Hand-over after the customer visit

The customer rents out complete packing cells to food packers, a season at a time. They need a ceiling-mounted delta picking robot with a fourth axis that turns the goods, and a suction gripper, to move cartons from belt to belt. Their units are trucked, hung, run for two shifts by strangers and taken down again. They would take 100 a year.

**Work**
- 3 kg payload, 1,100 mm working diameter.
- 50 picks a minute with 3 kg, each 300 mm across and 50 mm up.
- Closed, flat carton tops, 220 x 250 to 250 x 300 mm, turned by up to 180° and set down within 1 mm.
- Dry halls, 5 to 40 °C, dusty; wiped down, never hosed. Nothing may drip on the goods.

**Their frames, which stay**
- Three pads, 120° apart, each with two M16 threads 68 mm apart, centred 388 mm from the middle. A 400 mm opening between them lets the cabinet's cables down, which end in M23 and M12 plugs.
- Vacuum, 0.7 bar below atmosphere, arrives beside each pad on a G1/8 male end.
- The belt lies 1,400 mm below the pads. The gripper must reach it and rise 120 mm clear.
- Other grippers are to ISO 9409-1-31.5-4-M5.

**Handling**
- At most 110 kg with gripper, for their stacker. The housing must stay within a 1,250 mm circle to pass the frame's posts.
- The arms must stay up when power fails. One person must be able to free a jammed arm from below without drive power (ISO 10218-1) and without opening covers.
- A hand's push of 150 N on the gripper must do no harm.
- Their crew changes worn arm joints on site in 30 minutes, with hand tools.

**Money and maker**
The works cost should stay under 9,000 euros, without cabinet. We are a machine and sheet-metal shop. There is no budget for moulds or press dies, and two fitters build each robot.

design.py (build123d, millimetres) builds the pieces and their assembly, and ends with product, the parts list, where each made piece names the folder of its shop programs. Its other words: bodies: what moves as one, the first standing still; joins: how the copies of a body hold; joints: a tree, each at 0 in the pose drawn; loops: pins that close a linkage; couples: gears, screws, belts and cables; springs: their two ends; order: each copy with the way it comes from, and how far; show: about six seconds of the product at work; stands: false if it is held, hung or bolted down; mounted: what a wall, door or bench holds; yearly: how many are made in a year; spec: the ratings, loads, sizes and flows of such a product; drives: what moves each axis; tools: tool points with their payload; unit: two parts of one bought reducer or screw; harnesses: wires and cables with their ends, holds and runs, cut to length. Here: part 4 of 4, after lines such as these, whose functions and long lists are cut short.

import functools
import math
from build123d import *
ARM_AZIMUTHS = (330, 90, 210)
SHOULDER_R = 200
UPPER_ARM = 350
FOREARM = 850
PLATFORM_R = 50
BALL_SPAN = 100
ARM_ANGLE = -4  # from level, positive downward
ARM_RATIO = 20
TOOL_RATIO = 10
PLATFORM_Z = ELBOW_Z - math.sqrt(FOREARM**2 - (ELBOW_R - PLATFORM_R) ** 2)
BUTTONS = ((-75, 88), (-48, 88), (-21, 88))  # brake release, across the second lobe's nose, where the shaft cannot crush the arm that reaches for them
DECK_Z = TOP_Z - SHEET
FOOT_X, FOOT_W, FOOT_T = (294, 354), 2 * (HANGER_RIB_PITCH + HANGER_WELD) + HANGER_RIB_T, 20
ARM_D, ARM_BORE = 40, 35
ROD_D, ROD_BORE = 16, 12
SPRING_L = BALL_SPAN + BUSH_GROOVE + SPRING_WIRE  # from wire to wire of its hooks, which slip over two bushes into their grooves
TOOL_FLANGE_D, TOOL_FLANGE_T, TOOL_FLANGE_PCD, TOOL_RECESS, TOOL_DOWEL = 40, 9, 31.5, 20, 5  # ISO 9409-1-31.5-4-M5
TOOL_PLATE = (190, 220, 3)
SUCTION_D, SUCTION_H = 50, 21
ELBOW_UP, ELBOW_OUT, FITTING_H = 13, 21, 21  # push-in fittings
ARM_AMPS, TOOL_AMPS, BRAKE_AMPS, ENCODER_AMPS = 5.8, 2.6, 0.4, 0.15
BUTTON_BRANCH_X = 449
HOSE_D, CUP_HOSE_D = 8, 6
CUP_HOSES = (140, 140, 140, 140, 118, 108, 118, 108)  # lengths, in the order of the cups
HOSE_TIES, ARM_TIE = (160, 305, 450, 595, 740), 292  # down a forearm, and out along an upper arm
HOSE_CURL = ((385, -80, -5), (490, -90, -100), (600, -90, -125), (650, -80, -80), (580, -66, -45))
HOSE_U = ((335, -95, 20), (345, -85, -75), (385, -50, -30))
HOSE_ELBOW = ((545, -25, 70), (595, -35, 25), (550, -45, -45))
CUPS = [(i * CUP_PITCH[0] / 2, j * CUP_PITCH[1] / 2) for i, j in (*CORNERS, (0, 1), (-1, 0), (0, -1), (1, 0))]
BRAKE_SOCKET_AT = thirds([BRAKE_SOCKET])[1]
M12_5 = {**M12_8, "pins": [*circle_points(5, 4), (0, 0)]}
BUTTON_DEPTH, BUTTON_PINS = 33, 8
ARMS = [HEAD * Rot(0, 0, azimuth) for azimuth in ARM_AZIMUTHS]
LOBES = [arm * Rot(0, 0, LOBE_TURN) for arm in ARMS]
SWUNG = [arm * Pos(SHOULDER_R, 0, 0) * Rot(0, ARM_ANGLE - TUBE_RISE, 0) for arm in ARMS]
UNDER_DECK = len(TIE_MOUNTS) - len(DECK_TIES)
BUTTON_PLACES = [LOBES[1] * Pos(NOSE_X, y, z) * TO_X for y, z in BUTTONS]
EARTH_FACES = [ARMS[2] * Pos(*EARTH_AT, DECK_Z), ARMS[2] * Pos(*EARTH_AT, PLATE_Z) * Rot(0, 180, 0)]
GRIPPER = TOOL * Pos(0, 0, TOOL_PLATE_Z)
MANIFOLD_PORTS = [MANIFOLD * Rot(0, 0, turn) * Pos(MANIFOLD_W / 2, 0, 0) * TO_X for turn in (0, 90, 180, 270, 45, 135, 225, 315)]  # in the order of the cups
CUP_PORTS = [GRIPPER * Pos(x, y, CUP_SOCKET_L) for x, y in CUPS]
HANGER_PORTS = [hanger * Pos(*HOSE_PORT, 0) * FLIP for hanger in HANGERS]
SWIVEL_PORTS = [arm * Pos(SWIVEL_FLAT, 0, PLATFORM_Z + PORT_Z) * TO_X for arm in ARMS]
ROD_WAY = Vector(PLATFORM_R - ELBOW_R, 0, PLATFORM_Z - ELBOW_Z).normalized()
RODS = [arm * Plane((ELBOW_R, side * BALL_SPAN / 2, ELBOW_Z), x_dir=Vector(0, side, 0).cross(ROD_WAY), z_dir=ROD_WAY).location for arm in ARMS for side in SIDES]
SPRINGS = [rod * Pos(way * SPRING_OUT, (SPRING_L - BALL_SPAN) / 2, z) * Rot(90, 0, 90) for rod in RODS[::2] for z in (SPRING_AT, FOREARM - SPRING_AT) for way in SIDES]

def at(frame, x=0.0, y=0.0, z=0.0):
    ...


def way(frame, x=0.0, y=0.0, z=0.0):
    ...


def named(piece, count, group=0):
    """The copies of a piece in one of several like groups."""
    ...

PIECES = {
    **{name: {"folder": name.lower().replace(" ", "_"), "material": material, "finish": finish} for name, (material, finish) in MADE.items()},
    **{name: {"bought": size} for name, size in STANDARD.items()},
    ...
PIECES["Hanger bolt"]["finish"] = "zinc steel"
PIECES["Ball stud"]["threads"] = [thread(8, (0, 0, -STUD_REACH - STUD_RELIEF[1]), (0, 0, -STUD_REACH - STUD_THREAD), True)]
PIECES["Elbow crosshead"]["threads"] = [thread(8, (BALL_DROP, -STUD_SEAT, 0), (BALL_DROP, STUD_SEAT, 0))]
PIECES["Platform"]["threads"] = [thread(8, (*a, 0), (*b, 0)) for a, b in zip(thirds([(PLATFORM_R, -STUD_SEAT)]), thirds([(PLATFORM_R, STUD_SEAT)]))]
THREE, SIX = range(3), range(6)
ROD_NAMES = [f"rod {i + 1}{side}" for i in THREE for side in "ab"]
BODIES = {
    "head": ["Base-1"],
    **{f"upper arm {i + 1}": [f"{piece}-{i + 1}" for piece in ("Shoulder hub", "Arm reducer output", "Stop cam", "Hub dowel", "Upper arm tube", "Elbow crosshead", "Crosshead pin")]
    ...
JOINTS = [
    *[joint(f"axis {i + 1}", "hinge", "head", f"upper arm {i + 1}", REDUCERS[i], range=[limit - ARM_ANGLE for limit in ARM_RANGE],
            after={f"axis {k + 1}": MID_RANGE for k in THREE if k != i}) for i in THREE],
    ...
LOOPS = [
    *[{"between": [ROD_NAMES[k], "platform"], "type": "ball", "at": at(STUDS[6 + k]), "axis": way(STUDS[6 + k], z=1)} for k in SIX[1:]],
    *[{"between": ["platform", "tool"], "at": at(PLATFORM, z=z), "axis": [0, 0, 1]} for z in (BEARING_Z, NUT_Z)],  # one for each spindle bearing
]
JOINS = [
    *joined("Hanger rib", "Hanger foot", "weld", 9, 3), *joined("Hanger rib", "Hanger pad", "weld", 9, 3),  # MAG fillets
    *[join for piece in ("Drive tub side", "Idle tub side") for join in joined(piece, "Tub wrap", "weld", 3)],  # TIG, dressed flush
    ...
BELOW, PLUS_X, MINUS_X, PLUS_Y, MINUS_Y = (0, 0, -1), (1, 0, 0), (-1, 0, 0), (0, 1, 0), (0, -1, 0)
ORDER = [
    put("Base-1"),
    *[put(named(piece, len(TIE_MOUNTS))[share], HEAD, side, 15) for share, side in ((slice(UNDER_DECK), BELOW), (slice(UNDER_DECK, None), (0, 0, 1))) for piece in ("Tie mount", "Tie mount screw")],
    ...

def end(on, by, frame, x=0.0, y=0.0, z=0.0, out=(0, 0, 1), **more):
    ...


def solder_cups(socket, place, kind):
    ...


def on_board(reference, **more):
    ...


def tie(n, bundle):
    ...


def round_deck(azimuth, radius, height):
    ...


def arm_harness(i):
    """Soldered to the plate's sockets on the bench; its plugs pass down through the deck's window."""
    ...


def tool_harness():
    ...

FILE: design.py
def button_harness():
    """Soldered to the buttons on the bench; its plug passes under the deck and up through its window as the hood goes on, and is drawn before the hood comes off."""
    ends = {f"button {n}": end(f"Brake button-{n}", "solder", place, z=-BUTTON_DEPTH, out=BELOW, row=way(place, 1), pitch=BUTTON_PINS) for n, place in enumerate(BUTTON_PLACES, 1)}
    branch = {"at": at(LOBES[1], BUTTON_BRANCH_X, *BUTTONS[1]), "along": way(LOBES[1], -1)}
    return {"name": "Brake buttons", "after": "@hood 2", "ends": {**ends, "board": on_board("J5")},
            "holds": {"branch": branch, "edge": tie(UNDER_DECK - 2, 4.6), "inner": tie(UNDER_DECK - 1, 4.6)},
            "runs": [*[[name, length, "branch"] for name, length in zip(ends, (60, 50, 60))], {"via": ["branch", 180, "edge", 140, "inner", 230, at(LOBES[1], 114, -42, 174), at(LOBES[1], 98, -25, DECK_Z), round_deck(122, 108, 55), "board"], "cover": "sleeve"}],
            "wires": [wire for n, name in enumerate(ends, 1) for wire in (["+24VF", f"board.{n}", f"{name}.1", "AWG24 red", BRAKE_AMPS],
                                                                          [f"BK{n}", f"board.{n + 3}", f"{name}.2", "AWG24 brown", BRAKE_AMPS])]}


def arm_hose(i):
    """The first arm's hose curls straight onto its forearm; the others hang in a U, and follow the upper arm round the elbow."""
    n, rod, arm = i + 1, RODS[2 * i], ARMS[i]
    off_rod = Vector(0, (ROD_D + HOSE_D) / 2 + 0.2).rotate(Axis.Z, 0 if n == 1 else -90)
    ties = {f"tie{k}": {"tie": f"Forearm tube-{2 * i + 1}", "at": at(rod, off_rod.X, off_rod.Y, z), "along": way(rod, z=1)} for k, z in enumerate(HOSE_TIES)}
    ties[f"tie{len(HOSE_TIES) - 1}"]["at"] = at(rod, 0, off_rod.length, HOSE_TIES[-1])  # on the rod's flank, clear of the springs
    down_the_rod = [item for name in ties for item in (HOSE_TIES[1] - HOSE_TIES[0], name)][1:]
    if n == 1:
        ties["tie0"]["along"], down_the_rod[1] = way(arm, *ROD_WAY.rotate(Axis.Y, 40)), down_the_rod[1] + 5
        to_forearm = [805, *[at(arm, *point) for point in HOSE_CURL]]
    else:
        ties["arm"] = {"tie": f"Upper arm tube-{n}", "at": at(SWUNG[i] * Rot(60, 0, 0), ARM_TIE, 0, (ARM_D + HOSE_D) / 2 + 0.2), "along": way(SWUNG[i], 1)}
        to_forearm = [550, *[at(arm, *point) for point in HOSE_U], "arm", 320, *[at(arm, *point) for point in HOSE_ELBOW]]
    return {"name": f"Vacuum hose {n}",
            "ends": {"hanger": end(f"Hose fitting-{n}", "fitting", HANGER_PORTS[i], z=FITTING_H), "swivel": end(f"Hose fitting-{n + 3}", "fitting", SWIVEL_PORTS[i], z=FITTING_H)},
            "holds": ties, "runs": [["hanger", *to_forearm, *down_the_rod, 205, at(arm, 105, -30, PLATFORM_Z), "swivel"]],
            "cables": [{"kind": "black PU hose 8x5", "d": HOSE_D, "from": "hanger", "to": "swivel"}]}


def cup_hose(k):
    ends = {"manifold": end(f"Elbow fitting-{k + 1}", "fitting", MANIFOLD_PORTS[k], ELBOW_OUT, 0, ELBOW_UP, PLUS_X),
            "cup": end(f"Cup fitting-{k + 1}", "fitting", CUP_PORTS[k], z=FITTING_H)}
    return {"name": f"Cup hose {k + 1}", "ends": ends, "runs": [["manifold", CUP_HOSES[k], "cup"]], "cables": [{"kind": "black PU hose 6x4", "d": CUP_HOSE_D, "from": "manifold", "to": "cup"}]}


HARNESSES = [
    *[arm_harness(i) for i in THREE], tool_harness(), button_harness(),
    {"name": "Brake supply", "after": "@connector plate", "ends": {"socket": solder_cups("Brake socket-1", BRAKE_SOCKET_AT, M12_5), "board": on_board("J1")}, "runs": [["socket", 75, "board"]],
     "wires": [[net, f"socket.{pin}", f"board.{pin}", f"AWG22 {colour}", BRAKE_AMPS * (3 if pin < 3 else 1)]
               for pin, (net, colour) in enumerate((("+24V", "red"), ("0V", "blue"), ("BR1", "brown"), ("BR2", "black"), ("BR3", "grey")), 1)]},
    {"name": "Earth", "after": "@connector plate",
     "ends": {name: end(on, "ring M5", face, z=1, out=PLUS_Y, row=way(face, z=1)) for name, on, face in zip(("base", "plate"), ("Earth screw-1", "Earth stud-1"), EARTH_FACES)},
     "runs": [["base", 115, "plate"]], "wires": [["PE", "plate.1", "base.1", "2.5 mm2 green-yellow"]]},
    *[arm_hose(i) for i in THREE], *[cup_hose(k) for k in range(8)],
]


# ---------------------------------------------------------------- a pick and place
def reach(x, y, z, turn=0):
    """The four axes' values that bring the platform to a place, counted from the middle of the shoulder plane."""
    values = {"axis 4": turn}
    for i, azimuth in enumerate(ARM_AZIMUTHS):
        ball = Vector(x, y, z).rotate(Axis.Z, -azimuth) + Vector(PLATFORM_R - SHOULDER_R, 0, 0)
        spread = math.acos((UPPER_ARM**2 + ball.length**2 - FOREARM**2) / (2 * UPPER_ARM * math.hypot(ball.X, ball.Z)))
        values[f"axis {i + 1}"] = round(math.degrees(math.atan2(-ball.Z, ball.X) - spread) - ARM_ANGLE, 1)
    return values


CYCLE = [(-380, 120, -760, 0), (-380, 120, -880, 0), (-380, 120, -760, 0), (380, -120, -760, 180), (380, -120, -880, 180), (380, -120, -760, 180),
         (-150, -350, -760, 30), (-150, -350, -880, 30), (-150, -350, -760, 30), (250, 300, -760, -90), (250, 300, -880, -90), (0, 0, PLATFORM_Z, 0)]

product = {
    "name": "Four-axis delta picking robot, 1,100 mm, 3 kg",
    "yearly": 100,
    "pieces": PIECES,
    "bodies": BODIES,
    "joins": JOINS,
    "joints": JOINTS,
    "loops": LOOPS,
    "couples": [
        *[{"follows": f"motor {n}", "drive": f"axis {n}", "ratio": ARM_RATIO, "between": [f"Arm reducer input-{n}", f"Arm reducer output-{n}"], "unit": True} for n in (1, 2, 3)],
        {"follows": "motor 4", "drive": "axis 4", "ratio": TOOL_RATIO, "between": ["Tool reducer input-1", "Tool reducer output-1"], "unit": True},
    ],
    "drives": [
        *[{"joint": f"axis {n}", "by": [f"Arm motor stator-{n}", f"Arm motor rotor-{n}"], "rated": 60, "peak": 180, "speed": 900, "brake": True} for n in (1, 2, 3)],
        {"joint": "axis 4", "by": ["Tool motor stator-1", "Tool motor rotor-1"], "rated": 10, "peak": 10, "speed": 1800, "brake": False},  # the drive limits the torque for the spline
    ],
    "tools": [{"on": "Tool plate-1", "at": at(GRIPPER, z=-TOOL_PLATE[2] - SUCTION_H), "payload_kg": 3}],
    "springs": [{"copy": f"Forearm spring-{k + 1}", "from": [ROD_NAMES[k // 4 * 2], at(place, z=(SPRING_L - BALL_SPAN) / 2)], "to": [ROD_NAMES[k // 4 * 2 + 1], at(place, z=(SPRING_L + BALL_SPAN) / 2)]}
                for k, place in enumerate(SPRINGS)],  # from hook to hook, which turn about the pins
    "harnesses": HARNESSES,
    "order": ORDER,
    "show": [{"move": reach(*place), "seconds": 0.8 if k % 3 == 0 or k == len(CYCLE) - 1 else 0.3} for k, place in enumerate(CYCLE)],
    "stands": False,
    "mounted": named("Hanger pad", 3),
    "spec": {
        "grams": 81000,
        "mates": [["Spindle-1", f"PCD {TOOL_FLANGE_PCD}"], *[[foot, "G1/8"] for foot in named("Hanger foot", 3)]],
        "loads": [{"on": "Stem foot-1", "newtons": 150, "way": push} for push in ([0, 0, -1], [1, 0, 0])],  # 3 kg, lifted at 4 g; a hand's push
        "flows": [{"of": "vacuum", "bar": 0.7, "in": at(GRIPPER, *CUPS[0], -12), "out": at(port, z=-FOOT_T + 3), "bore": 3} for port in HANGER_PORTS],
    },
}
